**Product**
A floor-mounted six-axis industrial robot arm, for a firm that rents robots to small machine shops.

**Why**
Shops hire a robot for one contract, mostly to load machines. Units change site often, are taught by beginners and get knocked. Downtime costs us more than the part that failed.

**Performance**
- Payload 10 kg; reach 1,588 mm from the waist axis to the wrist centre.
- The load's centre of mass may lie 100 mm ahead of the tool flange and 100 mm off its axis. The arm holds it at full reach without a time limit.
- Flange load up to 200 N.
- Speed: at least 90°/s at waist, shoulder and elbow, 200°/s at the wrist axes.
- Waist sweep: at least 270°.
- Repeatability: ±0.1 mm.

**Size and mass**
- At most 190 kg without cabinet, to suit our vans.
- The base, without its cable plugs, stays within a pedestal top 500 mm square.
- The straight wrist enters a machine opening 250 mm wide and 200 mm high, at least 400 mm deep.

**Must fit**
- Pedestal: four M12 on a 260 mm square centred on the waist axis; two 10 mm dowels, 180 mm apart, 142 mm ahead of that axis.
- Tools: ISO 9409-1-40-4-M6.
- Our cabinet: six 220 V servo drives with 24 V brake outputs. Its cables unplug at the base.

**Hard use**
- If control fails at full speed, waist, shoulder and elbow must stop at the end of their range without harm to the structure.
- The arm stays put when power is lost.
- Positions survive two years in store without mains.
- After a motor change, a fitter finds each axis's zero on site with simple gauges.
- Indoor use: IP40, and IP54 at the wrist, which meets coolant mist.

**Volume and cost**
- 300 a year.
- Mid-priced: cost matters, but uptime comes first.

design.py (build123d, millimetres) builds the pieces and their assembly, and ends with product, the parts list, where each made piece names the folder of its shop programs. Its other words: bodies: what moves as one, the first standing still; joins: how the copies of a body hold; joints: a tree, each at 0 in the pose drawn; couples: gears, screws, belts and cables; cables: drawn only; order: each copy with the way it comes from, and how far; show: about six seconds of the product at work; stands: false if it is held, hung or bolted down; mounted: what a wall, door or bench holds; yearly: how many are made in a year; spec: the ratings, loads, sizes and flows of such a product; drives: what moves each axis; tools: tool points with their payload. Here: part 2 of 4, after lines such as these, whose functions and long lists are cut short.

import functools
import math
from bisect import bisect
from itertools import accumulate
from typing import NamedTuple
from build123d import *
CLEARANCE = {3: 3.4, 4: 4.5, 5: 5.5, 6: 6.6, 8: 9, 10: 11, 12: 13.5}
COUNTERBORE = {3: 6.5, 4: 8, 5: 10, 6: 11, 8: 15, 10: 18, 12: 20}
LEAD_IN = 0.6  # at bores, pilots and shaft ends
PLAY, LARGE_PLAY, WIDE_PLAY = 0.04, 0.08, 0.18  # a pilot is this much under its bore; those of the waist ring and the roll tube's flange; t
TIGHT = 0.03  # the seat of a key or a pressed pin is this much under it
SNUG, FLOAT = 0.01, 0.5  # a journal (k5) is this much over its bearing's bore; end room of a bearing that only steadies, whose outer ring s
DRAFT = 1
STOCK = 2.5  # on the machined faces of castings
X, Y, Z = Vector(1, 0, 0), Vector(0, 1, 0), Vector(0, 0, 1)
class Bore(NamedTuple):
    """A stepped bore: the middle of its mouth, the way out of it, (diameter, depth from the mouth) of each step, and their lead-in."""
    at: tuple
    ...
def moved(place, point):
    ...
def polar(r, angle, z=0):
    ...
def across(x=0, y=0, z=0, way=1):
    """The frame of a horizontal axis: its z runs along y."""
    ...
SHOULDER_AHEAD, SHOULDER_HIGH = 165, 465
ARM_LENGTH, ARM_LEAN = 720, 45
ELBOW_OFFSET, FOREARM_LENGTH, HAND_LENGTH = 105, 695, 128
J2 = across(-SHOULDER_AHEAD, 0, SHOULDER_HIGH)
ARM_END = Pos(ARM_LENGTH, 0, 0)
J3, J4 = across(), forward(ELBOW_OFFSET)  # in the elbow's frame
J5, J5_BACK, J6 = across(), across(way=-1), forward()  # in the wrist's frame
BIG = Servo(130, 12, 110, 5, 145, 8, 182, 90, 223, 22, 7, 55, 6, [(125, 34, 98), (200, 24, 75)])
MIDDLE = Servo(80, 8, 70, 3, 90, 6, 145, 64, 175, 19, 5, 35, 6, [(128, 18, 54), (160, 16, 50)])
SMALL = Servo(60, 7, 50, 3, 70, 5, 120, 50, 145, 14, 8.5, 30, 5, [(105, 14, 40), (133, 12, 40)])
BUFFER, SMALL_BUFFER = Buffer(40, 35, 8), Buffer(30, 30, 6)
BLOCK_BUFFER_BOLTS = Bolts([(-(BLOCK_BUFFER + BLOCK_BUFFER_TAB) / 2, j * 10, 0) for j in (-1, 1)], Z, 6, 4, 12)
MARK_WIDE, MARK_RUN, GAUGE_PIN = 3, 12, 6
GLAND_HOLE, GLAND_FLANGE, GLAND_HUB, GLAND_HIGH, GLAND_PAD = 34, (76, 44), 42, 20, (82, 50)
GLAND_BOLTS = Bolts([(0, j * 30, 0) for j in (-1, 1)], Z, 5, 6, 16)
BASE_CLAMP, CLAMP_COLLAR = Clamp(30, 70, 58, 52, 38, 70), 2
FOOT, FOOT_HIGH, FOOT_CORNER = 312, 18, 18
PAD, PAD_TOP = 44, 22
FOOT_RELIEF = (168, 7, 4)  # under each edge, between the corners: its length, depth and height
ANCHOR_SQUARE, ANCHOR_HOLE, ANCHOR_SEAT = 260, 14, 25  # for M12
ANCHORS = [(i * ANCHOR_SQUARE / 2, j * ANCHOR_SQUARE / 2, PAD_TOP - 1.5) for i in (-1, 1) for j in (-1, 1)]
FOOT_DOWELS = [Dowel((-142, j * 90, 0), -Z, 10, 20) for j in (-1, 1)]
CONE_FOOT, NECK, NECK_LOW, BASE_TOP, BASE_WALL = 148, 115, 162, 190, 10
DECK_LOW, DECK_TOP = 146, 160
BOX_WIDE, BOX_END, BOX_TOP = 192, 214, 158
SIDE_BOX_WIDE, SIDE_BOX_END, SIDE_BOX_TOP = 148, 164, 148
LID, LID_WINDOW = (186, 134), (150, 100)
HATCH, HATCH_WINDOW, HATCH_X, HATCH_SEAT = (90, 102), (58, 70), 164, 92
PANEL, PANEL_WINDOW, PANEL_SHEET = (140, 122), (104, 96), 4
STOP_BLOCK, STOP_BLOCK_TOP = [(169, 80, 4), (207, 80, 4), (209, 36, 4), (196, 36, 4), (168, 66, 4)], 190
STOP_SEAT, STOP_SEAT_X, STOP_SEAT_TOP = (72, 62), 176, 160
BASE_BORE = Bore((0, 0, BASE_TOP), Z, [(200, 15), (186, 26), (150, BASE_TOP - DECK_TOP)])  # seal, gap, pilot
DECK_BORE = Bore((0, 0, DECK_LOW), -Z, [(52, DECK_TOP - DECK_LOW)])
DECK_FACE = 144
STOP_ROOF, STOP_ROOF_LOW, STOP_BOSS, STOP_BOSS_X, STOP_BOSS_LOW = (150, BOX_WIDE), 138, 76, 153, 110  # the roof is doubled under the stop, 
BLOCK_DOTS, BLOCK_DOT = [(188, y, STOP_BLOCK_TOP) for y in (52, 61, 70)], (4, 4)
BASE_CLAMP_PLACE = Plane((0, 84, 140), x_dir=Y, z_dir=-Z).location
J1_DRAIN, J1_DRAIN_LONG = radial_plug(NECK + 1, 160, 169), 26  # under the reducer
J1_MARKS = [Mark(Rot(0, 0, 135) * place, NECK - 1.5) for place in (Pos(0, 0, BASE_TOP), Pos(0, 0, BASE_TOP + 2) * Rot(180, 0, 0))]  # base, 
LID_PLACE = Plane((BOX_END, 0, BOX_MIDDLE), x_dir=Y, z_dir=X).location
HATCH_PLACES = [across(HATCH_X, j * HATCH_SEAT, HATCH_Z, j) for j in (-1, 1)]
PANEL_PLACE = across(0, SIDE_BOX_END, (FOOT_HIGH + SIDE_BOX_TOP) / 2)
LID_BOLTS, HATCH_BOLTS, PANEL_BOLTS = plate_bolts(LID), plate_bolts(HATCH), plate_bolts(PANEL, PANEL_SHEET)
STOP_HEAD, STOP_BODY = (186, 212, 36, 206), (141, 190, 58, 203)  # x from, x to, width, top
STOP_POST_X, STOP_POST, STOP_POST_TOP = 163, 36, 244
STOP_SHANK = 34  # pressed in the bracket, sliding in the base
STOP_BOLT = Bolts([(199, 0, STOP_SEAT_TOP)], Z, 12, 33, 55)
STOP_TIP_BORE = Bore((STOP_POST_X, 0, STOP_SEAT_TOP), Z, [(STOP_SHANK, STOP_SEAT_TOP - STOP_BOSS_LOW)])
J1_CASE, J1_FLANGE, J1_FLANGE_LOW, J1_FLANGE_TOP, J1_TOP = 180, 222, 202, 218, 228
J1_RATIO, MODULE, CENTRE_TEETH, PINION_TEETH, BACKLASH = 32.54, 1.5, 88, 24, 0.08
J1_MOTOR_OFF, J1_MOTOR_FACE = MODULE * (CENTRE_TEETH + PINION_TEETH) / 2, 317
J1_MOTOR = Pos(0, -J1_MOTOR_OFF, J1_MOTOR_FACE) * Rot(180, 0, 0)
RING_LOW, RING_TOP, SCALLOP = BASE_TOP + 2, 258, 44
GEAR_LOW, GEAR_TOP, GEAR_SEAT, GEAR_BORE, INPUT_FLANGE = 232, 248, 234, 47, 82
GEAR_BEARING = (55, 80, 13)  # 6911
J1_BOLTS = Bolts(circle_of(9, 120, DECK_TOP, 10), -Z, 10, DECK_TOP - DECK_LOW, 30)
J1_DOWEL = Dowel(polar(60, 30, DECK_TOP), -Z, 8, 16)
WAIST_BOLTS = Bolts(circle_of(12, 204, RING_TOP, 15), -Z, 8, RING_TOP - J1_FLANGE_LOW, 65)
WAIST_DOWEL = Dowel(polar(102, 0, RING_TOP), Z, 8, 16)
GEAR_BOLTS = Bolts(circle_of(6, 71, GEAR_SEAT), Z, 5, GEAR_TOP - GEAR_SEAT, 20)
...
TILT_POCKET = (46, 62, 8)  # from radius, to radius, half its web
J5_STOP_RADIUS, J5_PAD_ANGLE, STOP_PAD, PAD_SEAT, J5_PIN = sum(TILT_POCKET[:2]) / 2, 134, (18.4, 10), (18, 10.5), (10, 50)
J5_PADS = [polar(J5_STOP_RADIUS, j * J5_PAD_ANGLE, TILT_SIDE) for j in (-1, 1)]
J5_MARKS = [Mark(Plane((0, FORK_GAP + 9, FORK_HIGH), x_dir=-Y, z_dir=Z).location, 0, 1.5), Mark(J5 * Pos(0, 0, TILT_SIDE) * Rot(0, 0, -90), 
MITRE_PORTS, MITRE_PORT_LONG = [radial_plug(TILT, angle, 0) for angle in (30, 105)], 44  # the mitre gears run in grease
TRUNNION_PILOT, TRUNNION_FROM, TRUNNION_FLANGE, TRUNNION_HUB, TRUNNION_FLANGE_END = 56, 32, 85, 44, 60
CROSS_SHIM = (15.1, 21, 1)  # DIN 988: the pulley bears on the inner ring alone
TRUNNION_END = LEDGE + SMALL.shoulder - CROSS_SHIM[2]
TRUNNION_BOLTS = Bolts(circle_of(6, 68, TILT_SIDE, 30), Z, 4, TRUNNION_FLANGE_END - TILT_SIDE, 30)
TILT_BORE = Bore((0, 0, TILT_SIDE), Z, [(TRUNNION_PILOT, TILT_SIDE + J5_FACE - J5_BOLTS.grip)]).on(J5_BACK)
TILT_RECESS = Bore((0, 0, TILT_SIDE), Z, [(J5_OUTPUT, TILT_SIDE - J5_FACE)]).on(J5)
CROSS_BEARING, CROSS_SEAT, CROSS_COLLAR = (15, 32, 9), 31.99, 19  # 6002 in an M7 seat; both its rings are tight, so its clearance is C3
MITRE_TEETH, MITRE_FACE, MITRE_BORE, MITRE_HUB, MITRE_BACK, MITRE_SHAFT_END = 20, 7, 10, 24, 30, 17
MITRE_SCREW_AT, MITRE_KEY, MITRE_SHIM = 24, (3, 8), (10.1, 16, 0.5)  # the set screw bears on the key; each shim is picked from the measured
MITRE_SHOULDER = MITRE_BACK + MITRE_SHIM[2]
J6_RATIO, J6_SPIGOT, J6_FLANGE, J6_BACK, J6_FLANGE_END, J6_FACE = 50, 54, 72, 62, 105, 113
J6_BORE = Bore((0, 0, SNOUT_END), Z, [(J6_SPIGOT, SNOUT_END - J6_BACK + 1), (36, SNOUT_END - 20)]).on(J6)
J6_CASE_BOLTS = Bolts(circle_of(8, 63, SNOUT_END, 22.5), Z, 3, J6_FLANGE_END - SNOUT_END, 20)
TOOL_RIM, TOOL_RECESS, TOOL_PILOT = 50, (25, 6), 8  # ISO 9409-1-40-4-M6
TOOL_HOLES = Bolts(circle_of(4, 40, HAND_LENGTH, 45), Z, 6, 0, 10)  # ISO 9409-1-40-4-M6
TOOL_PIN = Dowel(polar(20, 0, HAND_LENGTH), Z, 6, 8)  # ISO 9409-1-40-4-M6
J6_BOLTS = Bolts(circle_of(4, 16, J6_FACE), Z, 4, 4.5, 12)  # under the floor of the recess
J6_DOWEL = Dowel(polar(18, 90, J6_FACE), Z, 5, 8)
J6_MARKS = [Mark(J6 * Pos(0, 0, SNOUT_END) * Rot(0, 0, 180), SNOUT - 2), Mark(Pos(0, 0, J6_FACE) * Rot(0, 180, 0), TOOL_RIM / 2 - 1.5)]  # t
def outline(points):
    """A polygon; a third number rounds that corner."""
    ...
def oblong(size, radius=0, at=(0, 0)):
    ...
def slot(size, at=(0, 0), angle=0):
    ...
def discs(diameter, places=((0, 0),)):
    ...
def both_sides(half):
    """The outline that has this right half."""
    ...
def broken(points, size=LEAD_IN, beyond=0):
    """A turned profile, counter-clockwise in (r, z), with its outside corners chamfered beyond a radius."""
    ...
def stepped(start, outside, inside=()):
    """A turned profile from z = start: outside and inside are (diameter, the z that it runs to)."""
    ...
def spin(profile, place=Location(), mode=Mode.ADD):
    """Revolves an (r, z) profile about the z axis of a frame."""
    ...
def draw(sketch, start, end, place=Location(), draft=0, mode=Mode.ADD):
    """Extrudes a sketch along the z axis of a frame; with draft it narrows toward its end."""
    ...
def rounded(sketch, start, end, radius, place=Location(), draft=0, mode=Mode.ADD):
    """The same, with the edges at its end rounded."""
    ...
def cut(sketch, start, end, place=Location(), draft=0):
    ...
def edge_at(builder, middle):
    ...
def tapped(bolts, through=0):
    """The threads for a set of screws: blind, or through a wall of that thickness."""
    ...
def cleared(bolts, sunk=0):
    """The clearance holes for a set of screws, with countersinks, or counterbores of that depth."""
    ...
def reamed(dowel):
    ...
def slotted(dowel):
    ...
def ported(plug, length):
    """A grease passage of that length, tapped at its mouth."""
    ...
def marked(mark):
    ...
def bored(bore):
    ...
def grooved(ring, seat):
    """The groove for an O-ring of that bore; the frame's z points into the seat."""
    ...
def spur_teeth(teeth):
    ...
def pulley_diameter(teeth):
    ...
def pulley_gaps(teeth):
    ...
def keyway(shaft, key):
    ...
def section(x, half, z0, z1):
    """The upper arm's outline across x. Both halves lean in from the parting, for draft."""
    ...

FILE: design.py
# ================================================================ castings: the skin as cast, the room that is cored, the machined piece
@functools.cache
def base_skin():
    with BuildPart() as skin:
        cavity = BASE_BORE.steps[1][0] / 2 - STOCK
        spin([(0, FOOT_HIGH), (CONE_FOOT, FOOT_HIGH), (NECK + 0.5, NECK_LOW, 90), (NECK, BASE_TOP + STOCK), (cavity, BASE_TOP + STOCK), (cavity - 1, DECK_TOP + 6, 4), (0, DECK_TOP + 6)], Rot(0, 0, 180))
        lean = (BOX_TOP - FOOT_HIGH) * math.tan(math.radians(DRAFT))
        for size, at, top in (((BOX_END + STOCK + lean - 40, BOX_WIDE + lean), ((BOX_END + STOCK + lean + 40) / 2, 0), BOX_TOP),
                              ((SIDE_BOX_WIDE, SIDE_BOX_END + STOCK + lean - 60), (0, (SIDE_BOX_END + STOCK + lean + 60) / 2), SIDE_BOX_TOP)):
            rounded(oblong(size, 8, at), FOOT_HIGH, top, 5, draft=DRAFT)
            fillet(skin.edges(Select.NEW).filter_by(GeomType.HYPERBOLA), 6)
        draw(oblong((FOOT, FOOT), FOOT_CORNER), FOOT_HIGH, -STOCK, draft=DRAFT)
        spin([(0, FOOT_HIGH - 1), (CONE_FOOT + 7, FOOT_HIGH - 1), (CONE_FOOT + 7, FOOT_HIGH), (CONE_FOOT + 0.7, FOOT_HIGH, 8), (CONE_FOOT - 5.3, FOOT_HIGH + 20), (0, FOOT_HIGH + 20)])
        edge, (long, deep, high) = FOOT / 2 - 0.5, FOOT_RELIEF
        for side in PolarLocations(0, 4):
            draw(outline([(edge - PAD, edge - PAD, 7), (edge, edge - PAD, 2), (edge, edge, FOOT_CORNER), (edge - PAD, edge, 2)]), FOOT_HIGH, PAD_TOP, side, 10)
            cut(oblong((long, 2 * deep), 4, (0, FOOT / 2)), -STOCK, high, side, 5)
        for j in (-1, 1):
            rounded(outline([(x, j * y, r) for x, y, r in STOP_BLOCK]), BOX_TOP, STOP_BLOCK_TOP, 2, draft=1.5 * DRAFT)
        draw(oblong(STOP_SEAT, 5, (STOP_SEAT_X, 0)), BOX_TOP - 1, STOP_SEAT_TOP + STOCK, draft=3)
    return skin.part


@functools.cache
def base_room():
    with BuildPart() as room:
        roof = DECK_LOW - STOCK
        spin([(0, -30), (CONE_FOOT - BASE_WALL, -30), (CONE_FOOT - BASE_WALL, FOOT_HIGH, 20), (NECK - BASE_WALL + 4, roof, 10), (0, roof)])
        for place, wide, top, deep, corner, window in ((LID_PLACE, BOX_WIDE - 6, BOX_TOP, BOX_END - 76, 18, LID_WINDOW), (PANEL_PLACE, SIDE_BOX_WIDE - 2, SIDE_BOX_TOP, SIDE_BOX_END - 80, 26, PANEL_WINDOW)):
            rounded(oblong((wide - 2 * BASE_WALL, top - FOOT_HIGH - 2 * BASE_WALL), corner), -deep, -BASE_WALL, 3, place)
            draw(oblong(window, 10), -BASE_WALL - 1, 30, place)
        for place in HATCH_PLACES:
            draw(oblong(HATCH_WINDOW, 10), -20, 30, place)
        cut(oblong(STOP_ROOF, 8, (STOP_SEAT_X, 0)), STOP_ROOF_LOW, BOX_TOP)
        boss = STOP_BOSS / 2
        spin([(0, STOP_BOSS_LOW), (boss - 0.5, STOP_BOSS_LOW, 3), (boss, STOP_ROOF_LOW, 6), (boss + 8, STOP_ROOF_LOW), (boss + 8, BOX_TOP), (0, BOX_TOP)], Pos(STOP_BOSS_X, 0, 0), Mode.SUBTRACT)
        cut(oblong((BASE_CLAMP.wide + 12, BASE_CLAMP.long + 6), 4, (9, 0)), 0, -10, BASE_CLAMP_PLACE)
    return room.part


def make_base():
    with BuildPart() as base:
        add(base_skin())
        add(base_room(), mode=Mode.SUBTRACT)
        cut(oblong((400, 400)), 0, -10)
        cut(discs(2 * NECK + 10), BASE_TOP, BASE_TOP + 10)
        cut(discs(DECK_FACE), DECK_LOW, DECK_LOW - 10)
        cut(oblong((STOP_SEAT[0] + 4, STOP_SEAT[1] + 4), 0, (STOP_SEAT_X, 0)), STOP_SEAT_TOP, STOP_SEAT_TOP + 10)
        for place in (LID_PLACE, PANEL_PLACE):
            cut(oblong((240, 160)), 0, 10, place)
        for place in HATCH_PLACES:
            cut(oblong((HATCH[0] + 2, HATCH[1] + 2), 8), 0, 10, place)
            tapped(HATCH_BOLTS.on(place), through=BASE_WALL + 2)
        tapped(LID_BOLTS.on(LID_PLACE))
        tapped(PANEL_BOLTS.on(PANEL_PLACE))
        bored(BASE_BORE)
        bored(DECK_BORE)
        grooved(SLEEVE_RING, Pos(DECK_BORE.at))
        cleared(J1_BOLTS)
        tapped(SLEEVE_BOLTS, through=DECK_TOP - DECK_LOW)
        tapped(EARTH_BOLT)
        tapped(STOP_BOLT, through=STOP_SEAT_TOP - STOP_ROOF_LOW)
        tapped(BASE_CLAMP.bolts.on(BASE_CLAMP_PLACE))
        ported(J1_DRAIN, J1_DRAIN_LONG)
        marked(J1_MARKS[0])
        cut(discs(BLOCK_DOT[0], BLOCK_DOTS), STOP_BLOCK_TOP, STOP_BLOCK_TOP - BLOCK_DOT[1])
        slotted(J1_DOWEL)
        for dowel in FOOT_DOWELS:
            reamed(dowel)
        bored(STOP_TIP_BORE)
        cut(discs(ANCHOR_HOLE, ANCHORS), 0, PAD_TOP)
        cut(discs(ANCHOR_SEAT, ANCHORS), ANCHORS[0][2], PAD_TOP + 1)
    return base.part


def stop_seat(lean):
    """The seat of the buffer, on the cheek's block, that stops the arm at that lean; its x points away from the axis."""
    way = math.copysign(1, lean)
    return J2 * Rot(0, 0, lean - 90) * Plane((J2_BUFFER[0], way * J2_SEAT_BACK, J2_BUFFER[1]), x_dir=X, z_dir=-Y * way).location


J2_BUFFER_SEATS = [stop_seat(lean) for lean in J2_STOPS]


@functools.cache
def turret_skin():
    with BuildPart() as skin:
        inner = RIM - RIM_WIDE
        spin([(0, DISH_LOW), (DISH - 0.25, DISH_LOW, 3), (DISH, DISH_PARTING), (DISH - 0.25, DISH_TOP, 3), (RIM + 1, DISH_TOP, 5), (RIM, RIM_TOP, 3), (inner, RIM_TOP, 3),
              (inner - 1, DISH_FLOOR, 6), (0, DISH_FLOOR)])
        with BuildPart():
            spin(BUTTRESS)
            draw(outline(BUTTRESS_FRONT), 0, -2 * DISH, Plane.YZ.location, mode=Mode.INTERSECT)
            with BuildSketch(mode=Mode.PRIVATE) as plan:
                Circle(RIM - 0.5)
                add(oblong((2 * DISH, 2 * WEB_FAR), at=(-DISH, BUTTRESS_FLANK + WEB_FAR)))
                fillet(plan.vertices().sort_by_distance((-RIM, BUTTRESS_FLANK, 0))[0], BUTTRESS_FILLET)
            draw(plan.sketch, DISH_LOW, SHOULDER_HIGH, mode=Mode.INTERSECT)
        draw(slot(COLLAR, angle=90), 0, DISH_TOP - WAIST_GLAND.position.Z, WAIST_GLAND, -2 * DRAFT)
        for end in (DISH_LOW + 1, LUG_TOP):
            for i in (-1, 1):
                for j in (-1, 1):
                    draw(oblong((LUG_WIDE, LUG_LONG), 3, (i * LUG_X, j * (LUG_END - LUG_LONG / 2))), DISH_PARTING, end, draft=2 * DRAFT)
        with BuildPart() as dog:
            for end in (DISH_LOW - 1, DISH_TOP - 1):
                draw(oblong(DOG_ROOT, 4, (DOG_X, 0)), DISH_PARTING, end, draft=DRAFT)
            draw(oblong(DOG, 3, (DOG_X, 0)), DISH_PARTING, DOG_LOW, draft=DRAFT)
            fillet(dog.edges(Select.NEW), 3.5)
            heel = DOG_X + DOG[0] / 2 - DOG_HEEL[0] / 2 + 1
            loft([Pos(heel, 0, z) * oblong(size, 3).face() for z, size in ((DISH_LOW, DOG_HEEL), (DOG_LOW + 8, (DOG_HEEL[0] - 4, DOG[1] - 4)))])
        under_motor = Pos(0, -J1_MOTOR_OFF, 0)
        draw(discs(MOTOR_PAD - 6), DISH_PARTING, MOTOR_PAD_LOW, under_motor, DRAFT)
        draw(oblong((MOTOR_PAD, MOTOR_PAD), 10), MOTOR_PAD_LOW, J1_MOTOR_FACE + STOCK, under_motor)
        seat = J2_MOTOR_FACE - STOCK
        spin([(0, seat), (CHEEK_RECESS, seat, 2), (CHEEK_RECESS + 1, -5, 2), (CHEEK_LIP - 1, -5, 3), (CHEEK_LIP, CHEEK_NEAR, 3), (CHEEK - 2, CHEEK_NEAR, 8),
              (CHEEK - 2, CHEEK_STEP), (CHEEK - 0.5, CHEEK_STEP + 1.5), (CHEEK, CHEEK_FAR, 3), (J2_FLANGE / 2 + 4, CHEEK_FAR, 3), (J2_FLANGE / 2 + 1, CHEEK_FAR + STOCK), (0, CHEEK_FAR + STOCK)], J2)
        upright = across(way=-1)
        draw(outline(WEB), -WEB_NEAR, -WEB_FAR, upright)
        draw(outline([WEB[3], WEB[4], WEB[5], (-62, 462), (-62, 462 - RIB), (WEB[5][0] - 4, WEB[5][1] - RIB), (WEB[4][0] - RIB, WEB[4][1] - 6, 20), (WEB[3][0] - RIB, WEB[3][1])]),
             -WEB_NEAR, -18, upright)
        rounded(outline(WEB_PAD), -WEB_NEAR, WEB_PAD_HIGH - WEB_NEAR, 3, upright)
        window, thick = WEB_WINDOW[2] / 2, WEB_FAR - WEB_NEAR + WEB_PAD_HIGH
        spin([(0, 0), (window, 0), (window, -thick, 5), (window + 6, -thick), (window + 6, -thick - 1), (0, -thick - 1)], TURRET_GLAND, Mode.SUBTRACT)
        spin([(0, CHEEK - 10), (ZERO_PIN[0] / 2 + 2, CHEEK - 10), (ZERO_PIN[0] / 2, ZERO_PIN[2], 7), (0, ZERO_PIN[2])], Pos(-SHOULDER_AHEAD, ZERO_PIN[1] - 1, SHOULDER_HIGH))
        for lean in J2_STOPS:
            draw(outline([(x, math.copysign(J2_SEAT_BACK + behind, lean), r) for x, behind, r in CHEEK_BLOCK]), *CHEEK_BLOCK_Y, J2 * Rot(0, 0, lean - 90))
    return skin.part


@functools.cache
def turret_room():
    with BuildPart() as room:
        spin([(0, DISH_FLOOR), (BIG.pilot / 2 - 7, DISH_FLOOR, 6), (BIG.pilot / 2 - STOCK, J1_MOTOR_FACE + 10), (0, J1_MOTOR_FACE + 10)], Pos(0, -J1_MOTOR_OFF, 0))
        spin([(0, 0), (BIG.pilot / 2 - STOCK, 0), (BIG.pilot / 2 - STOCK, J2_BACK + STOCK), (J2_CASE / 2 - STOCK - 1, J2_BACK + STOCK, 3), (J2_CASE / 2 - STOCK, CHEEK_FAR + 10), (0, CHEEK_FAR + 10)], J2)
    return room.part


def make_turret():
    with BuildPart() as turret:
        add(turret_skin())
        add(turret_room(), mode=Mode.SUBTRACT)
        cut(oblong((MOTOR_PAD + 6, MOTOR_PAD + 6), 10), 0, -8, J1_MOTOR)
        cut(discs(2 * CHEEK_RECESS - 4), 0, -8, J2_MOTOR)
        cut(discs(J2_FLANGE + 12), CHEEK_FAR, CHEEK_FAR + 5, J2)
        for bore in (TURRET_BORE, J1_MOTOR_BORE, J2_MOTOR_BORE, J2_BORE.on(J2)):
            bored(bore)
        for motor in (J1_MOTOR, J2_MOTOR):
            grooved(BIG_RING, motor)
        tapped(BIG_BOLTS.on(J1_MOTOR), through=J1_MOTOR_FACE - MOTOR_PAD_LOW)
        tapped(BIG_BOLTS.on(J2_MOTOR))
        tapped(WAIST_BOLTS)
        ported(J1_PLUGS, DISH_FLOOR - RING_TOP)
        tapped(J2_CASE_BOLTS.on(J2))
        tapped(GLAND_BOLTS.on(TURRET_GLAND))
        tapped(TURRET_EARTH)
        cut(discs(GLAND_HOLE), 0, SLEEVE_TOP - WAIST_GLAND.position.Z, WAIST_GLAND)
        tapped(GLAND_BOLTS.on(WAIST_GLAND))
        for seat in DOG_SEATS:
            cut(discs(DOG_SEAT), 0, DOG_THICK, seat)
        tapped(BUFFER.threads(DOG_SEATS[0]), through=DOG_THICK)
        for seat in J2_BUFFER_SEATS:
            tapped(BLOCK_BUFFER_BOLTS.on(seat))
        for drain in DRAINS:
            cut(discs(DRAIN), 0, -DRAIN_LONG, drain)
        ported(J2_PORT.on(J2), J2_PORT_LONG)
        slotted(WAIST_DOWEL)
        cut(discs(GAUGE_PIN, [(0, -J2_GAUGE)]), ZERO_PIN[1] - ZERO_PIN[0], CHEEK_FAR, J2)
    return turret.part


def arm_beam(wall=0):
    step = ARM_LENGTH / (len(ARM_ROWS) - 1)
    return Solid.make_loft([section(k * step, half - wall, z0 + wall, z1 - wall) for k, (half, z0, z1) in enumerate(ARM_ROWS)])


def j3_block(grow=0):
    """The outline of the arm's stop block for J3."""
    corners = [moved(place, (x, -j * (J3_BLOCK_FLANK - grow))) for place, j in J3_FLANKS for x in (J3_BLOCK[0] - grow, J3_BLOCK[1] + grow)[::j]]
    return outline([(p.X, p.Y, 2 + grow) for p in corners])


@functools.cache
def arm_skin():
    with BuildPart() as skin:
        add(arm_beam())
        near, far = HUB_NEAR - STOCK, HUB_FAR + STOCK
        spin([(0, J2_FACE + GREASE_ROOM), (J2_BOSS / 2 - 1, J2_FACE + GREASE_ROOM, 3), (J2_BOSS / 2, HUB_NEAR + 9), (J2_CASE / 2 - 1, HUB_NEAR + 9, 3), (J2_CASE / 2, near), (HUB - 1, near), (HUB, ARM_PARTING), (HUB - 0.8, far, 10), (0, far)])
        near, far = END_HUB_NEAR - STOCK, END_HUB_FAR + STOCK
        spigot, tip = SEAL_RING_BORE / 2 + STOCK, J3_CASE_END + 1 - STOCK
        spin([(0, J3_FACE + GREASE_ROOM), (J3_BOSS / 2 - 1, J3_FACE + GREASE_ROOM, 3), (J3_BOSS / 2, tip), (spigot, tip), (spigot + 0.5, near, 2), (END_HUB - 0.35, near), (END_HUB, ARM_PARTING), (END_HUB - 0.15, ARM_PARTING + 7, 5), (END_HUB - 23, far), (0, far)], ARM_END)
        draw(oblong((ARM_BLOCK[1] - ARM_BLOCK[0] + 1.5, ARM_BLOCK_WIDE + 1.5), 4, (sum(ARM_BLOCK) / 2, 0)), ARM_ROWS[1][1] + 4, ARM_BLOCK_NEAR, draft=1.5 * DRAFT)
        root = ARM_ROWS[1][1] + 3
        draw(oblong((ARM_BLOCK[1] - ARM_BLOCK[0] + 2 * BLOCK_BLEND + 2, ARM_BLOCK_WIDE + 2 * BLOCK_BLEND + 2), 4 + BLOCK_BLEND, (sum(ARM_BLOCK) / 2, 0)), root, root - BLOCK_BLEND - 1, draft=45)
        draw(slot(GLAND_PAD, angle=90), -9, STOCK, ARM_GLAND, 5)
        for end in (J3_BLOCK_NEAR, ARM_PARTING + 12):
            draw(j3_block(), ARM_PARTING, end, draft=DRAFT)
    return skin.part


@functools.cache
def arm_room():
    with BuildPart() as room:
        add(arm_beam(ARM_WALL))
        split(bisect_by=Plane.YZ.offset(HUB - 4), keep=Keep.TOP)
        cut(discs(2 * END_HUB - 20), 100, 180, ARM_END)
        cut(j3_block(5), 100, 180)
        cut(oblong(BLOCK_BACKING, 15, (J2_GAUGE, 0)), ARM_BLOCK_NEAR, BLOCK_BACKING_TOP)
        floor = J2_FACE + J2_BOLTS.grip + STOCK
        spin([(0, floor), (HUB - 10, floor, 6), (HUB - 10, HUB_FAR - 12, 6), (HUB_MOUTH / 2, HUB_FAR - 12), (HUB_MOUTH / 2, HUB_FAR + 25), (0, HUB_FAR + 25)])
        draw(oblong((80, 90), 10, (HUB - 10, 0)), floor + 2, ARM_ROWS[1][2] - 9)
        floor = J3_FACE + J3_BOLTS.grip + STOCK
        spin([(0, floor), (END_HUB_MOUTH / 2, floor, 1.5), (END_HUB_MOUTH / 2, END_HUB_FAR + 25), (0, END_HUB_FAR + 25)], ARM_END)
        draw(oblong((70, 56), 10, (ARM_LENGTH - 65, 0)), floor + 2, END_HUB_FAR - 13)
        draw(discs(GLAND_HOLE - 2 * STOCK, [ARM_OUTLET.at]), ARM_PARTING, ARM_OUTLET.at[2] - 25)
    return room.part

def make_upper_arm():
    with BuildPart() as arm:
        add(arm_skin())
        add(arm_room(), mode=Mode.SUBTRACT)
        cut(discs(2 * HUB + 4), HUB_NEAR, HUB_NEAR - 5)
        cut(discs(2 * HUB + 4), HUB_FAR, HUB_FAR + 5)
        cut(discs(HUB_MOUTH - 2) - discs(J2_BOSS), J2_FACE + J2_BOLTS.grip, ARM_PARTING)
        cut(discs(END_COVER + 16), END_HUB_FAR, END_HUB_FAR + 8, ARM_END)
        cut(discs(END_HUB_MOUTH - 6) - discs(J3_BOSS), J3_FACE + J3_BOLTS.grip, ARM_PARTING, ARM_END)
        tip, spigot = END_HUB_BORE.at[2], (SEAL_RING_BORE + SEAL_RING_TIGHT) / 2
        spin([(0, tip - 5), (END_HUB + 2, tip - 5), (END_HUB + 2, END_HUB_NEAR), (spigot, END_HUB_NEAR), (spigot, tip + LEAD_IN), (spigot - LEAD_IN, tip), (0, tip)], ARM_END, Mode.SUBTRACT)
        cut(discs(GLAND_PAD[0] + 4), 0, 5, ARM_GLAND)
        for bore in (HUB_BORE, END_HUB_BORE, ARM_OUTLET):
            bored(bore)
        grooved(J2_RING, Pos(0, 0, J2_FACE))
        grooved(J3_RING, Pos(ARM_LENGTH, 0, J3_FACE))
        cleared(J2_BOLTS)
        cleared(J3_BOLTS.on(ARM_END))
        slotted(J2_DOWEL)
        reamed(J3_DOWEL.mate.on(ARM_END))
        tapped(HUB_COVER_BOLTS.on(HUB_COVER_PLACE), through=12)
        tapped(END_COVER_BOLTS.on(END_COVER_PLACE))
        reamed(BLOCK_HOLE)
        marked(J3_MARKS[0])
        tapped(GLAND_BOLTS.on(ARM_GLAND), through=14)
        for seat in J3_BUFFER_SEATS:
            tapped(SMALL_BUFFER.threads(seat))
        tapped(ARM_EARTH)
        ported(J2_PLUGS, J2_BOLTS.grip)
        ported(J3_PLUGS.on(ARM_END), J3_BOLTS.grip)
    return arm.part


def lobed(inset=0):
    """The outline of the J3 cover: the barrel's end and the lobe over the cable window."""
    big, small, centre = BARREL - 1 - inset, LOBE - inset, Vector(*LOBE_AT)
    flanks = []
    for notch, way in zip(LOBE_NOTCHES, (-1, 1)):
        run = Vector(*notch) - centre
        out = math.degrees(math.atan2(run.Y, run.X) + way * math.acos(LOBE / run.length))
        leave = centre + polar(small, out)
        flanks += [leave, leave + polar(105, out - way * 90)][::way]
    with BuildSketch() as sketch:
        Circle(big)
        with Locations(centre):
            Circle(small)
        add(outline([tuple(p)[:2] for p in (Vector(0, 0), *flanks)]))
        for notch, radius in zip(LOBE_NOTCHES, (20, 6)):
            fillet(sketch.vertices().sort_by_distance((*notch, 0))[0], radius + inset)
    return sketch.sketch


def elbow_section(inset=0, low=ELBOW_LOW):
    """The J4 housing across its axis: y to the right, z up."""
    side, top, slope = ELBOW_SIDE - inset, ELBOW_TOP - inset, ELBOW_ROOF * math.tan(math.radians(DRAFT + 0.2))
    roof, eave, radius = ELBOW_ROOF - 0.35 * inset, ELBOW_EAVE - 0.45 * inset, 6
    foot = [(0, low + inset - slope), (roof + 4, low + inset, radius), (side, low + 24 + 0.45 * inset, radius)] if low == ELBOW_LOW else [(side - 12, low + inset, radius), (side, low + 12 + inset, radius)]
    return outline(both_sides(foot + [(side, eave, radius), (roof, top, radius), (0, top + slope)]))


def elbow_bar():
    """A cross bar, blended into the roof of the J4 housing: one half, which draws toward its end, and its mirror image."""
    along, half, end = Plane.YZ.location, BAR_WIDE / 2, BAR_HOLE_Y + BAR_WIDE / 2
    rise = 2 * ELBOW_ROOF * math.tan(math.radians(DRAFT + 0.2))
    roof = outline([(ELBOW_SIDE, ELBOW_EAVE), (ELBOW_ROOF, ELBOW_TOP, 6), (-ELBOW_ROOF, ELBOW_TOP + rise), (-ELBOW_ROOF, ELBOW_EAVE)])
    with BuildPart() as bar:
        draw(roof, -BAR_WIDE, BAR_WIDE, along)
        draw(outline(both_sides([(half + 1.5, -20, half - 1), (half - 0.3, end, half - 1)])), ELBOW_EAVE + 1, BAR_TOP + 10)
        fillet(bar.edges(Select.NEW), BAR_BLEND)
        draw(outline([(0, 0), (70, 0), (70, BAR_TOP + 1.5), (0, BAR_TOP + 3)]), -BAR_WIDE, BAR_WIDE, along, mode=Mode.INTERSECT)
        mirror(about=Plane.XZ)
    return bar.part


def barrel_rib():
    angle, wide, high = BARREL_RIB
    return Rot(0, 0, angle) * outline([(BARREL - 6, -wide / 2 - 4), (BARREL + high, -wide / 2 + 2, 2), (BARREL + high, wide / 2 - 2, 2), (BARREL - 6, wide / 2 + 4)])


def j3_lug(angle, way):
    """The outline of the lug that meets a buffer when J3 stands at that angle."""
    face = SMALL_BUFFER.high - J3_BLOCK_FLANK - 2.2
    points = [(BARREL - 12, face), (J3_BLOCK[1] + 1, face, 4), (J3_BLOCK[1] + 1, face + J3_LUG_THICK - 8, 4), (BARREL - 4, face + J3_LUG_THICK)]
    return Rot(0, 0, J3_BLOCK_AT + way * J3_BLOCK_HALF + ARM_LEAN - 90 - angle) * outline([(p[0], way * p[1], *p[2:]) for p in points])


@functools.cache
def elbow_skin():
    along, upright = Plane.YZ.location, across(way=-1)
    with BuildPart() as skin:
        with BuildPart() as box:
            side_view = outline([(ELBOW_FRONT - 1, 0), (ELBOW_BACK + STOCK + 1.5, 0), (ELBOW_BACK + STOCK + 1.5, 260), (ELBOW_FRONT - 1, 260)])
            for end in (-80, 80):
                draw(side_view, 0, end, upright, 1.2 * DRAFT)
            draw(elbow_section(), ELBOW_FRONT - 10, ELBOW_BACK + 10, along, mode=Mode.INTERSECT)
        with BuildPart() as nose:
            at, step = NOSE_STEP
            spin([(0, -ELBOW_FRONT - 12), (NOSE + step, -ELBOW_FRONT - 12), (NOSE + step, at - step), (NOSE, at + step), (NOSE, NOSE_END + STOCK - 1), (0, NOSE_END + STOCK + 1)], J4)
            plan = [(ELBOW_SIDE, 0), (ELBOW_SIDE, at - step), (ELBOW_SIDE - 1, at + step), (ELBOW_SIDE - 1, 300)]
            draw(outline(both_sides(plan)), 0, ELBOW_TOP, Rot(0, 0, 90), mode=Mode.INTERSECT)
        bar = elbow_bar()
        with Locations(*[(x, 0, 0) for x in BARS]):
            add(bar)
        slope = math.tan(math.radians(DRAFT))
        spin([(0, -ELBOW_SIDE), (BARREL + 1 - ELBOW_SIDE * slope, -ELBOW_SIDE), (BARREL + 1, 0), (BARREL + 1 - (BARREL_END + STOCK) * slope, BARREL_END + STOCK), (0, BARREL_END + STOCK)], J3)
        for end in (ELBOW_SIDE, -BARREL_END + 8):
            draw(barrel_rib(), 0, end, upright, DRAFT)
        draw(lobed(-0.8), 0, J3_COVER_SEAT + STOCK, upright, 0.7 * DRAFT + 0.3)
        with BuildPart() as pad:
            for end in (-GLAND_PAD[0] / 2, GLAND_PAD[0] / 2):
                draw(oblong((GLAND_PAD[1], 20), at=(0, ELBOW_INLET.at[2] - STOCK + 9)), 0, end, upright, 1.2 * DRAFT)
            draw(slot((GLAND_PAD[0], GLAND_PAD[1] + 2), angle=90), -20, 10, ELBOW_GLAND, mode=Mode.INTERSECT)
        fillet([edge_at(skin, (ELBOW_FRONT, j * ELBOW_ROOF / 2, ELBOW_TOP)) for j in (-1, 1)], 5)
        fillet(edge_at(skin, (-BARREL / 4, ELBOW_SIDE, BARREL - 3)), 4)
        for angle, way in zip(J3_STOPS, (1, -1)):
            draw(j3_lug(angle, way), 0, J3_LUG_END, J3, DRAFT)
    return skin.part


@functools.cache
def elbow_room():
    along, upright = Plane.YZ.location, across(way=-1)
    with BuildPart() as room:
        rounded(elbow_section(ELBOW_WALL), ELBOW_BACK - ELBOW_WALL, ELBOW_FRONT + 8, 3, along)
        draw(elbow_section(ELBOW_WALL, J4_COVER_LOW), ELBOW_BACK - ELBOW_WALL, ELBOW_BACK + 30, along)
        cut(discs(2 * BARREL), -80, 80, upright)
        cut(discs(16, J4_COVER_BOLTS.at), ELBOW_BACK - 24, ELBOW_BACK + 5, along)
        for j in (-1, 1):
            cut(oblong((64, 40), 5, (J4_CENTRES, j * (LEDGE_WINDOW + 19))), J4_MOTOR_FACE + PLATE_THICK + 1.5, -ELBOW_FRONT, J4)
        cut(discs(J4_PAD, PLATE_SLOTS), PLATE_THICK - STOCK, PLATE_THICK + 2, J4_MOTOR)
        for x in BARS:
            cut(discs(18, [(x, j * BAR_HOLE_Y) for j in (-1, 1)]), BAR_TOP - 19, BAR_TOP)
        inner, seat = BARREL - BARREL_WALL, J3_MOTOR_FACE - STOCK
        with BuildPart() as barrel:
            spin([(0, -J3_COVER_SEAT - 30), (inner, -J3_COVER_SEAT - 30), (inner, seat, 8), (MIDDLE.pilot / 2 - STOCK, seat), (MIDDLE.pilot / 2 - STOCK, J3_BACK + 2),
                  (J3_CASE / 2 - STOCK, J3_BACK + 2), (J3_CASE / 2 - STOCK, J3_SEAT + STOCK), (J3_THROAT / 2 - STOCK, J3_SEAT + STOCK), (J3_THROAT / 2 - STOCK, BARREL_END + 30), (0, BARREL_END + 30)], J3)
            cut(discs(17, J3_COVER_BOLTS.at), -26, 5, J3_COVER_PLACE)
        draw(oblong((50, 40), 10, (-70, 62)), -20, 24, upright)
        draw(discs(LOBE_WINDOW[2], [LOBE_WINDOW]), -30, 30, J3_COVER_PLACE)
        spin(stepped(150, [(J4_SPIGOT - 2 * STOCK, J4_SEAT + STOCK), (J4_FLANGE + 1 - 2 * STOCK, NOSE_END + 30)]), J4)
    return room.part


def make_elbow():
    with BuildPart() as elbow:
        add(elbow_skin())
        add(elbow_room(), mode=Mode.SUBTRACT)
        cut(oblong((400, 300)), 0, 10, J3_COVER_PLACE)
        cut(discs(200), BARREL_END, BARREL_END + 10, J3)
        cut(discs(J3_MOTOR_SEAT), 0, -5, J3_MOTOR)
        cut(discs(160), NOSE_END, NOSE_END + 10, J4)
        cut(oblong((160, 160), 0, (0, J4_COVER_LOW - 1 + 80)), 0, 10, J4_COVER_PLACE)
        cut(discs(J4_PAD + 3, PLATE_SLOTS), PLATE_THICK, PLATE_THICK - 4, J4_MOTOR)
        cut(oblong((300, 200)), BAR_TOP, BAR_TOP + 10)
        cut(discs(GLAND_PAD[0] + 4), 0, 10, ELBOW_GLAND)
        for bore in (J3_BORE, J3_MOTOR_BORE, J4_BORE, ELBOW_INLET):
            bored(bore)
        for bolts in (J3_CASE_BOLTS.on(J3), MIDDLE_BOLTS.on(J3_MOTOR), J4_CASE_BOLTS.on(J4), NOSE_BOLTS.on(J4), J4_PLATE_BOLTS.on(J4_MOTOR),
                      J3_COVER_BOLTS.on(J3_COVER_PLACE), J4_COVER_BOLTS.on(J4_COVER_PLACE), BAR_HOLES, RIB_HOLE, GLAND_BOLTS.on(ELBOW_GLAND), BELT_COVER_BOLTS.on(BELT_COVER_PLACE)):
            tapped(bolts)
        tapped(OVAL_BOLTS.on(OVAL_PLACE), through=ELBOW_WALL)
        cut(discs(OVAL_PORT), 0, -ELBOW_WALL, OVAL_PLACE)
        cut(discs(BELT_WINDOW), 0, -ELBOW_WALL - 1, BELT_COVER_PLACE)
        ported(J3_PORT.on(J3), J3_PORT_LONG)
        marked(J3_MARKS[1])
    return elbow.part


def shell(shape, straight, high, inset, wall=0):
    """A cover as cast, from the stock on its rim: straight, then chamfered. With a wall, the room in it."""
    slope = math.tan(math.radians(1.2 * DRAFT))
    knee = wall * math.tan(math.atan2(inset, high - straight) / 2)
    levels = [(-STOCK, wall - STOCK * slope), (straight - knee, wall + straight * slope), (high - wall, inset + wall * math.tan(math.atan2(high - straight, inset) / 2))]
    with BuildPart(mode=Mode.PRIVATE) as body:
        loft([(Pos(0, 0, z) * shape(step)).face() for z, step in levels], ruled=True)
        fillet(body.edges().filter_by(lambda edge: edge.bounding_box().size.Z < 0.01).filter_by_position(Axis.Z, 0, high), 8 - wall)
    return body.part


def recess(point, wide, angle):
    """A notch for a screw head, open toward that angle."""
    return slot((wide + 30, wide), tuple(Vector(point) + polar(15, angle))[:2], angle)


def outward(point, centre=(0, 0)):
    return math.degrees(math.atan2(point.Y - centre[1], point.X - centre[0]))


def cover_room(sizes, notches, wide):
    """The core of a cover, which leaves a boss at each screw."""
    with BuildPart() as room:
        add(shell(*sizes, COVER_WALL))
        for point, angle in notches:
            cut(recess(point, wide, angle), -STOCK, sizes[2], draft=-1.2 * DRAFT)
    return room.part


J3_COVER = (lobed, J3_COVER_STRAIGHT, J3_COVER_HIGH, J3_COVER_INSET)
J3_NOTCHES = [(p, outward(p, LOBE_AT if p.X < -100 else (0, 0))) for p in J3_COVER_BOLTS.at]


@functools.cache
def j3_cover_skin():
    with BuildPart() as skin:
        add(shell(*J3_COVER))
        draw(Pos(polar(-1.5, BARREL_RIB[0])) * barrel_rib(), -STOCK, J3_COVER_STRAIGHT - 4, draft=1.2 * DRAFT)
        for point, angle in J3_NOTCHES:
            cut(recess(point, SCALLOP_WIDE - 2, angle), J3_COVER_BOLTS.grip + SPOT_FACE, J3_COVER_HIGH + 1, draft=-1.2 * DRAFT)
    return skin.part


@functools.cache
def j3_cover_room():
    return cover_room(J3_COVER, J3_NOTCHES, SCALLOP_WIDE + 2 * COVER_WALL - 1)


def make_j3_cover():
    with BuildPart() as cover:
        add(j3_cover_skin())
        add(j3_cover_room(), mode=Mode.SUBTRACT)
        split(bisect_by=Plane.XY, keep=Keep.TOP)
        cleared(J3_COVER_BOLTS, sunk=SPOT_FACE)
    return cover.part


J4_COVER = (functools.partial(elbow_section, low=J4_COVER_LOW), J4_COVER_STRAIGHT, J4_COVER_HIGH, J4_COVER_INSET)
J4_NOTCHES = [(Vector(p), 90 - math.copysign(90, p[0])) for p in J4_COVER_BOLTS.at]


@functools.cache
def j4_cover_room():
    return cover_room(J4_COVER, J4_NOTCHES, J4_NOTCH + 8)


def make_j4_cover():
    with BuildPart() as cover:
        add(shell(*J4_COVER))
        add(j4_cover_room(), mode=Mode.SUBTRACT)
        split(bisect_by=Plane.XY, keep=Keep.TOP)
        for point, angle in J4_NOTCHES:
            cut(recess(point, J4_NOTCH, angle), J4_COVER_BOLTS.grip, J4_COVER_HIGH + 1)
        cleared(J4_COVER_BOLTS)
    return cover.part


def fork_side_view(end, inset=0, corner=0):
    with BuildSketch() as sketch:
        high = FORK_HIGH - inset
        Circle(high)
        with Locations((0, 0)):
            Rectangle(end - inset, 2 * high, align=(Align.MIN, Align.CENTER))
        if corner:
            fillet(sketch.vertices().group_by(Axis.X)[-1], corner)
    return sketch.sketch


SIDE_COVER = (functools.partial(fork_side_view, SIDE_END, corner=6), SIDE_STRAIGHT, SIDE_HIGH, SIDE_INSET)
SIDE_NOTCHES = [(p, outward(p) if p.X < 0 else math.copysign(45 if p.X > SIDE_END - 20 else 90, p.Y)) for p in SIDE_BOLTS.at]


@functools.cache
def side_cover_room():
    return cover_room(SIDE_COVER, SIDE_NOTCHES, SIDE_NOTCH + 7)


def make_side_cover():
    with BuildPart() as cover:
        add(shell(*SIDE_COVER))
        add(side_cover_room(), mode=Mode.SUBTRACT)
        split(bisect_by=Plane.XY, keep=Keep.TOP)
        for point, angle in SIDE_NOTCHES:
            cut(recess(point, SIDE_NOTCH, angle), SIDE_BOLTS.grip, SIDE_HIGH + 1)
        cleared(SIDE_BOLTS)
        cut(discs(SIDE_DOT[0], SIDE_DOTS), SIDE_HIGH, SIDE_HIGH - SIDE_DOT[1])
    return cover.part


@functools.cache
def fork_skin():
    upright = across(way=-1)
    with BuildPart() as skin:
        draw(fork_side_view(FORK_END + STOCK), -FORK_SIDE - STOCK, FORK_SIDE + STOCK, upright)
        for end in (-FORK_HIGH - 1, FORK_HIGH + 1):
            cut(oblong((2 * FORK_CROTCH, 2 * FORK_GAP - 1), 5), 0, end, draft=-DRAFT)
        for x in PADS:
            draw(slot(TOP_PAD[:2], (x, 0), 90), FORK_HIGH, FORK_HIGH + TOP_PAD[2] + 1.5, draft=15)
        fillet([edge for edge in skin.edges().filter_by_position(Axis.Z, FORK_HIGH - 0.01, FORK_HIGH + 0.01) if any(abs(edge.center().X - x) < TOP_PAD[1] for x in PADS) and abs(edge.center().Y) < TOP_PAD[0] / 2 + 1], 3.5)
    return skin.part


@functools.cache
def fork_room():
    upright, high = across(way=-1), FORK_HIGH - FORK_WALL
    start, end = FORK_CROTCH + FORK_WALL, FORK_END - FORK_REAR_WALL
    with BuildPart() as room:
        for j in (-1, 1):
            rounded(oblong((end - start, 2 * high), 6, ((start + end) / 2, 0)), 0, j * (LEDGE - LEDGE_THICK), 3, upright)
        draw(oblong((end - start, 2 * LEDGE_WINDOW), 3, ((start + end) / 2, 0)), -FORK_SIDE - 5, FORK_SIDE + 5, upright)
        for j, motor_x in ((1, J6_CENTRES), (-1, J5_CENTRES)):
            draw(oblong((end - start, 2 * high - 20), 8, ((start + end) / 2, 0)), j * (LEDGE + STOCK), j * (FORK_SIDE + 5), upright)
            draw(oblong((20, 40), 5, (motor_x, LEDGE_WINDOW - 9)), 0, j * FORK_SIDE, upright)
            rounded(oblong((FORK_CROTCH - 68, 2 * high - 12), 14, (FORK_CROTCH / 2 + 30, 0)), j * (FORK_SIDE + 5), j * (FORK_GAP + FORK_WALL + 1), 4, upright)
            draw(discs(J5_SPIGOT - 2 * STOCK if j < 0 else J5_BEARING_BORE.steps[1][0] - 2 * STOCK), j * (FORK_GAP - 3), j * (FORK_SIDE + 5), upright)
        draw(oblong(PLUG_NOTCH, 5), -LEDGE, FORK_SIDE - LEDGE, PLUG_PLACE)
        cut(discs(16, PAD_HOLES.at), high - 5, high)
        draw(discs(FORK_PORT), end - 1, FORK_END + 10, Plane.YZ.location)
    return room.part


def make_fork():
    with BuildPart() as fork:
        add(fork_skin())
        add(fork_room(), mode=Mode.SUBTRACT)
        split(bisect_by=Plane.YZ.offset(FORK_END), keep=Keep.BOTTOM)
        split(bisect_by=Plane.XY.offset(FORK_HIGH + TOP_PAD[2]), keep=Keep.BOTTOM)
        for place in SIDE_PLACES:
            cut(oblong((800, 200)), 0, 10, place)
            tapped(SIDE_BOLTS.on(place))
        for seat, bolts in ((J5_MOTOR, WRIST_PLATE_BOLTS), (J6_MOTOR, WRIST_PLATE_BOLTS), (PLUG_PLACE, PLUG_PLATE_BOLTS)):
            cut(oblong(LEDGE_SEAT, 6), 0, FORK_SIDE - LEDGE, seat)
            tapped(bolts.on(seat), through=LEDGE_THICK)
        bored(J5_BORE)
        bored(J5_BEARING_BORE)
        tapped(J5_CASE_BOLTS.on(J5), through=J5_SEAT - FORK_GAP + 1)
        tapped(WRIST_BOLTS)
        for dowel in WRIST_DOWELS:
            reamed(dowel)
        tapped(PAD_HOLES)
        cut(discs(J5_PIN[0] - TIGHT, [(J5_STOP_RADIUS, 0)]), FORK_GAP - 2, FORK_SIDE, J5)
        marked(J5_MARKS[0])
    return fork.part


@functools.cache
def tilt_skin():
    side, upright = TILT_SIDE + STOCK, across(way=-1)
    with BuildPart() as skin:
        spin([(0, -side), (TILT - 0.8, -side), (TILT, 0), (TILT - 0.8, side), (0, side)], J5)
        with BuildPart():
            spin([(0, 0), (SNOUT, 0), (SNOUT, SNOUT_END + STOCK - 1), (0, SNOUT_END + STOCK + 1)], J6)
            draw(oblong((200, 2 * side)), 0, 200, J6, mode=Mode.INTERSECT)
        inner, outer, web = TILT_POCKET
        with BuildSketch(mode=Mode.PRIVATE) as pocket:
            with BuildLine(mode=Mode.PRIVATE) as middle:
                CenterArc((0, 0), J5_STOP_RADIUS, -J5_PAD_ANGLE, 2 * J5_PAD_ANGLE)
            SlotArc(middle.line.edge(), outer - inner)
        for j in (-1, 1):
            rounded(pocket.sketch, j * side, j * web, 4, upright, 2.5 * DRAFT, Mode.SUBTRACT)
    return skin.part


def make_tilt_body():
    with BuildPart() as tilt:
        add(tilt_skin())
        draw(oblong((2 * SNOUT_END, 2 * TILT_SIDE)), -80, 80, mode=Mode.INTERSECT)
        for bore in (TILT_BORE, TILT_RECESS, J6_BORE):
            bored(bore)
        cleared(J5_BOLTS.on(J5))
        tapped(TRUNNION_BOLTS.on(J5_BACK))
        tapped(J6_CASE_BOLTS.on(J6))
        cut(discs(PAD_SEAT[0], J5_PADS), TILT_SIDE, TILT_SIDE - PAD_SEAT[1], J5)
        for port in MITRE_PORTS:
            ported(port.on(J5), MITRE_PORT_LONG)
        for mark in (J5_MARKS[1], J6_MARKS[0]):
            marked(mark)
    return tilt.part


# ================================================================ turned pieces: (diameter, the z that it runs to)
WAIST_RING = broken(stepped(RING_LOW, [(2 * NECK - LARGE_PLAY, RING_TOP)], [(J1_FLANGE + 1, J1_FLANGE_TOP), (J1_CASE, RING_TOP)]))
CENTRE_GEAR = broken(stepped(GEAR_LOW, [(MODULE * (CENTRE_TEETH + 2), GEAR_TOP), (GEAR_BEARING[0] + 5, RING_TOP), (GEAR_BEARING[0] + SNUG, RING_TOP + GEAR_BEARING[2])],
                             [(INPUT_FLANGE, GEAR_SEAT), (GEAR_BORE, RING_TOP + GEAR_BEARING[2])]), 0.4)
PINION = broken(stepped(PINION_START, [(PINION_SHANK, PINION_TEETH_FROM), (MODULE * (PINION_TEETH + 2), PINION_END)],
                        [(BIG.shaft, BIG.shaft_length), (CLEARANCE[6], BIG.shaft_length + PINION_BOLT.grip), (COUNTERBORE[6], PINION_END)]), 0.4, beyond=6)
CABLE_SLEEVE = broken(stepped(SLEEVE_LOW, [(SLEEVE_FLANGE, DECK_LOW), (DECK_BORE.steps[0][0] - PLAY, DECK_TOP - 2), (SLEEVE, SLEEVE_TOP)],
                              [(BUSH_SEAT, SLEEVE_LOW + BUSH_SEAT_DEEP), (SLEEVE_BORE, SLEEVE_TOP - BUSH_SEAT_DEEP), (BUSH_SEAT, SLEEVE_TOP)]), 1)
SLEEVE_MOUTHS = [Pos(0, 0, SLEEVE_LOW) * Rot(180, 0, 0), Pos(0, 0, SLEEVE_TOP)]
SLEEVE_BUSH = broken([(BUSH_BORE / 2, -BUSH_LONG), (BUSH_TIP / 2, -BUSH_LONG), (BEAD / 2, -BEAD_FROM - BEAD_LAND), (BEAD / 2, 0), (SLEEVE / 2, 0), (SLEEVE / 2, 0.2),
                      (BUSH_NOSE / 2, BUSH_LIP), (BUSH_FLARE / 2, BUSH_LIP), (BUSH_BORE / 2, -1)], 0.4)
STOP_PIN = [(0, STOP_BOSS_LOW), (STOP_SHANK / 2 - 1, STOP_BOSS_LOW), (STOP_SHANK / 2 - 0.015, STOP_BOSS_LOW + 1), (STOP_SHANK / 2 - 0.015, STOP_SEAT_TOP), (STOP_SHANK / 2 + 0.02, STOP_SEAT_TOP + 0.2),
            (STOP_SHANK / 2 + 0.02, STOP_BODY[3]), (STOP_POST / 2, STOP_BODY[3]), (STOP_POST / 2, STOP_POST_TOP - 2), (STOP_POST / 2 - 2, STOP_POST_TOP), (0, STOP_POST_TOP)]

SEAL_RING = broken([(SEAL_RING_BORE / 2, J3_CASE_END + 1), (J3_SEAL[0] / 2 - SEAL_LEAD[0], J3_CASE_END + 1), (J3_SEAL[0] / 2, J3_CASE_END + 1 + SEAL_LEAD[1]),
                    (J3_SEAL[0] / 2, END_HUB_NEAR), (SEAL_RING_BORE / 2, END_HUB_NEAR)])
PULLEY = broken(stepped(0, [(PULLEY_HUB, PULLEY_FLANGE_AT), (PULLEY_FLANGE, PULLEY_TEETH_FROM), (pulley_diameter(PULLEY_TEETH), PULLEY_LENGTH)], [(SMALL.shaft, PULLEY_LENGTH)]), 0.3)
J4_PULLEY = broken(stepped(J4_PULLEY_FROM, [(pulley_diameter(J4_PULLEY_TEETH), J4_SHAFT_END + 0.5), (J4_PULLEY_FLANGE, J4_SHAFT_END + 2.5)],
                           [(J4_HOLLOW - 1, J4_SHAFT_END), (J4_SHAFT, J4_SHAFT_END + 2.5)]), 0.3)
NOSE_RING_PROFILE = broken(stepped(J4_BEARING_AT + J4_BEARING[2], [(J4_BEARING[1] - WIDE_PLAY, NOSE_RING_FROM), (NOSE_RING, NOSE_RING_END)],
                                   [(J4_SEAL[1] - 4, NOSE_RING_END - J4_SEAL[2]), (J4_SEAL[1], NOSE_RING_END)]), 0.4)
ADAPTER = broken(stepped(J4_FACE - 3, [(ADAPTER_PILOT - PLAY, J4_BEARING_AT + CLAMP_GAP), (J4_JOURNAL, J4_BEARING_AT + J4_BEARING[2]), (J4_SEAL[0], ADAPTER_FROM), (ADAPTER_FLANGE, ADAPTER_END)],
                         [(GUIDE, GUIDE_SEAT), (TUBE_BORE, ADAPTER_END - 3), (J4_OUTPUT, ADAPTER_END)]))
J4_SPACER = broken(stepped(J4_FACE, [(J4_SEAL[0], J4_BEARING_AT)], [(ADAPTER_PILOT + 0.1, J4_BEARING_AT)]), 0.3)
GUIDE_TUBE = broken(stepped(GUIDE_FROM, [(GUIDE - 0.1, GUIDE_SEAT), (GUIDE_FLANGE, GUIDE_SEAT + GUIDE_BOLTS.grip)], [(GUIDE_BORE, GUIDE_SEAT + GUIDE_BOLTS.grip)]), 0.5)
ROLL_TUBE = broken(stepped(ADAPTER_END - 2.5, [(J4_OUTPUT - LARGE_PLAY, ADAPTER_END), (TUBE_FLANGE, TUBE_FLANGE_END), (TUBE - PLAY, TUBE_END)], [(TUBE_BORE, TUBE_END)]))
TRUNNION = broken(stepped(TRUNNION_FROM, [(TRUNNION_PILOT - PLAY, TILT_SIDE), (J5_BEARING[0] + SNUG, J5_BEARING_AT + J5_BEARING[2]), (TRUNNION_FLANGE, TRUNNION_FLANGE_END), (TRUNNION_HUB, TRUNNION_END)],
                          [(CROSS_SEAT, TRUNNION_FROM + CROSS_BEARING[2]), (28, TRUNNION_END - CROSS_BEARING[2] - 0.1), (CROSS_SEAT, TRUNNION_END)]), 0.5)
BEARING_SPACER = broken(stepped(TRUNNION_FROM + CROSS_BEARING[2], [(CROSS_COLLAR, TRUNNION_END - CROSS_BEARING[2])], [(CROSS_SHIM[0], TRUNNION_END - CROSS_BEARING[2])]), 0.3)
CROSS_SHAFT = broken(stepped(MITRE_SHAFT_END, [(MITRE_BORE - 0.02, MITRE_SHOULDER), (CROSS_COLLAR, TRUNNION_FROM), (CROSS_BEARING[0] + SNUG, TRUNNION_END + 0.7), (SMALL.shaft - 0.02, LEDGE + SMALL.shaft_length)]), 0.4)
TOOL_FLANGE = broken(stepped(J6_FACE - 2, [(TOOL_PILOT - PLAY, J6_FACE), (TOOL_RIM, HAND_LENGTH)], [(0, HAND_LENGTH - TOOL_RECESS[1]), (TOOL_RECESS[0], HAND_LENGTH)]), 0.4)
KEY_LENGTH, KEY_AT, KEYSEAT_DEEP = 16, LEDGE + 19, 3  # on the cross shaft
KEYWAY_RELIEF = (8, 44)  # cross hole at the end of the pinion's keyway: its diameter and place


def make_waist_ring():
    with BuildPart() as ring:
        spin(WAIST_RING)
        cut(discs(SCALLOP, [(0, -J1_MOTOR_OFF)]), J1_TOP + 1, RING_TOP)  # room for the pinion
        cleared(WAIST_BOLTS._replace(grip=RING_TOP - J1_FLANGE_TOP))
        reamed(WAIST_DOWEL)
        marked(J1_MARKS[1])
    return ring.part


def make_stop_pin():
    with BuildPart() as pin:
        spin(STOP_PIN)
    return pin.part


def make_sleeve_bush():
    with BuildPart() as bush:
        spin(SLEEVE_BUSH)
        spin(stepped(-BEAD_FROM, [(SLEEVE, 0)], [(BUSH_SHANK, 0)]), mode=Mode.SUBTRACT)
    return bush.part


def make_seal_ring():
    with BuildPart() as ring:
        spin(SEAL_RING)
    return ring.part


def make_centre_gear():
    with BuildPart() as gear:
        spin(CENTRE_GEAR)
        draw(spur_teeth(CENTRE_TEETH), GEAR_LOW, RING_TOP + GEAR_BEARING[2], mode=Mode.INTERSECT)
        cleared(GEAR_BOLTS)
    return gear.part


def make_pinion():
    with BuildPart() as pinion:
        spin(PINION)
        draw(spur_teeth(PINION_TEETH), PINION_START, PINION_END, mode=Mode.INTERSECT)
        cut(keyway(BIG.shaft, BIG.key), PINION_START, KEYWAY_RELIEF[1])
        cut(discs(KEYWAY_RELIEF[0], [(0, KEYWAY_RELIEF[1])]), 0, PINION_SHANK, Plane.YZ.location)
    return pinion.part


def make_cable_sleeve():
    with BuildPart() as sleeve:
        spin(CABLE_SLEEVE)
        for mouth in SLEEVE_MOUTHS:
            spin(stepped(-BUSH_SEAT_DEEP, [(BEAD_GROOVE, -BEAD_GROOVE_FROM)]), mouth, Mode.SUBTRACT)
        cleared(SLEEVE_BOLTS)
    return sleeve.part


def make_pulley():
    with BuildPart() as pulley:
        spin(PULLEY)
        cut(pulley_gaps(PULLEY_TEETH), PULLEY_TEETH_FROM, PULLEY_LENGTH)
        cut(keyway(SMALL.shaft, SMALL.key), 0, PULLEY_LENGTH)
    return pulley.part


def make_j4_pulley():
    with BuildPart() as pulley:
        spin(J4_PULLEY)
        cut(pulley_gaps(J4_PULLEY_TEETH), J4_PULLEY_FROM, J4_SHAFT_END + 0.5)
        cleared(J4_PULLEY_BOLTS)
    return pulley.part


def make_nose_ring():
    with BuildPart() as ring:
        spin(NOSE_RING_PROFILE)
        cleared(NOSE_BOLTS)
        marked(J4_MARKS[0])
    return ring.part


def make_adapter():
    with BuildPart() as adapter:
        spin(ADAPTER)
        cleared(J4_BOLTS, sunk=ADAPTER_END - J4_FACE - J4_BOLTS.grip)
        tapped(TUBE_BOLTS, through=ADAPTER_END - ADAPTER_FROM)
        tapped(GUIDE_BOLTS)
        reamed(ADAPTER_DOWEL)
        marked(J4_MARKS[1])
    return adapter.part


def make_j4_spacer():
    with BuildPart() as spacer:
        spin(J4_SPACER)
        cleared(J4_BOLTS)
    return spacer.part


def make_guide_tube():
    with BuildPart() as tube:
        spin(GUIDE_TUBE)
        cleared(GUIDE_BOLTS)
    return tube.part


def make_roll_tube():
    with BuildPart() as tube:
        spin(ROLL_TUBE)
        cleared(TUBE_BOLTS, sunk=TUBE_FLANGE_END - ADAPTER_END - TUBE_BOLTS.grip)
        tapped(TUBE_END_BOLTS)
        for dowel in (ADAPTER_DOWEL.mate, TUBE_DOWEL):
            reamed(dowel)
    return tube.part


def make_trunnion():
    with BuildPart() as trunnion:
        spin(TRUNNION)
        cleared(TRUNNION_BOLTS)
    return trunnion.part


def make_bearing_spacer():  # the pulley's screw clamps the inner rings through it, past the balls
    with BuildPart() as spacer:
        spin(BEARING_SPACER)
    return spacer.part


def mitre_keyseat():
    cut(slot((MITRE_KEY[1], MITRE_KEY[0] - TIGHT), (0, MITRE_SCREW_AT), 90), MITRE_BORE / 2 - 0.6 * MITRE_KEY[0], MITRE_BORE, Plane.YZ.location)


END_THREAD = PULLEY_BOLT._replace(at=[(0, 0, SMALL.shaft_length)], grip=DISC + 0.5)  # in each shaft that carries a pulley


def make_cross_shaft():
    with BuildPart() as shaft:
        spin(CROSS_SHAFT)
        mitre_keyseat()
        cut(slot((KEY_LENGTH, SMALL.key - TIGHT), (0, KEY_AT), 90), SMALL.shaft / 2 - KEYSEAT_DEEP, SMALL.shaft, Plane.YZ.location)
        tapped(END_THREAD.on(Pos(0, 0, LEDGE)))
    return shaft.part


def make_tool_flange():
    with BuildPart() as flange:
        spin(TOOL_FLANGE)
        tapped(TOOL_HOLES, through=HAND_LENGTH - J6_FACE)
        reamed(TOOL_PIN)
        cleared(J6_BOLTS, sunk=HAND_LENGTH - TOOL_RECESS[1] - J6_FACE - J6_BOLTS.grip)
        slotted(J6_DOWEL)
        marked(J6_MARKS[1])
    return flange.part


# ================================================================ milled pieces
WRIST_PLATE_PLACE = Plane((FORK_END, 0, 0), x_dir=Y, z_dir=X).location
WRIST_PLATE_THICK = PLATE_END - FORK_END
TO_WRIST_PLATE = WRIST_PLATE_PLACE.inverse()
TUBE_SEAT = Bore((0, 0, WRIST_PLATE_THICK), Z, [(TUBE, 3), (TUBE_BORE, WRIST_PLATE_THICK)])


def wrist_plate_outline():
    return oblong((2 * FORK_SIDE, 2 * FORK_HIGH), FORK_CORNER)
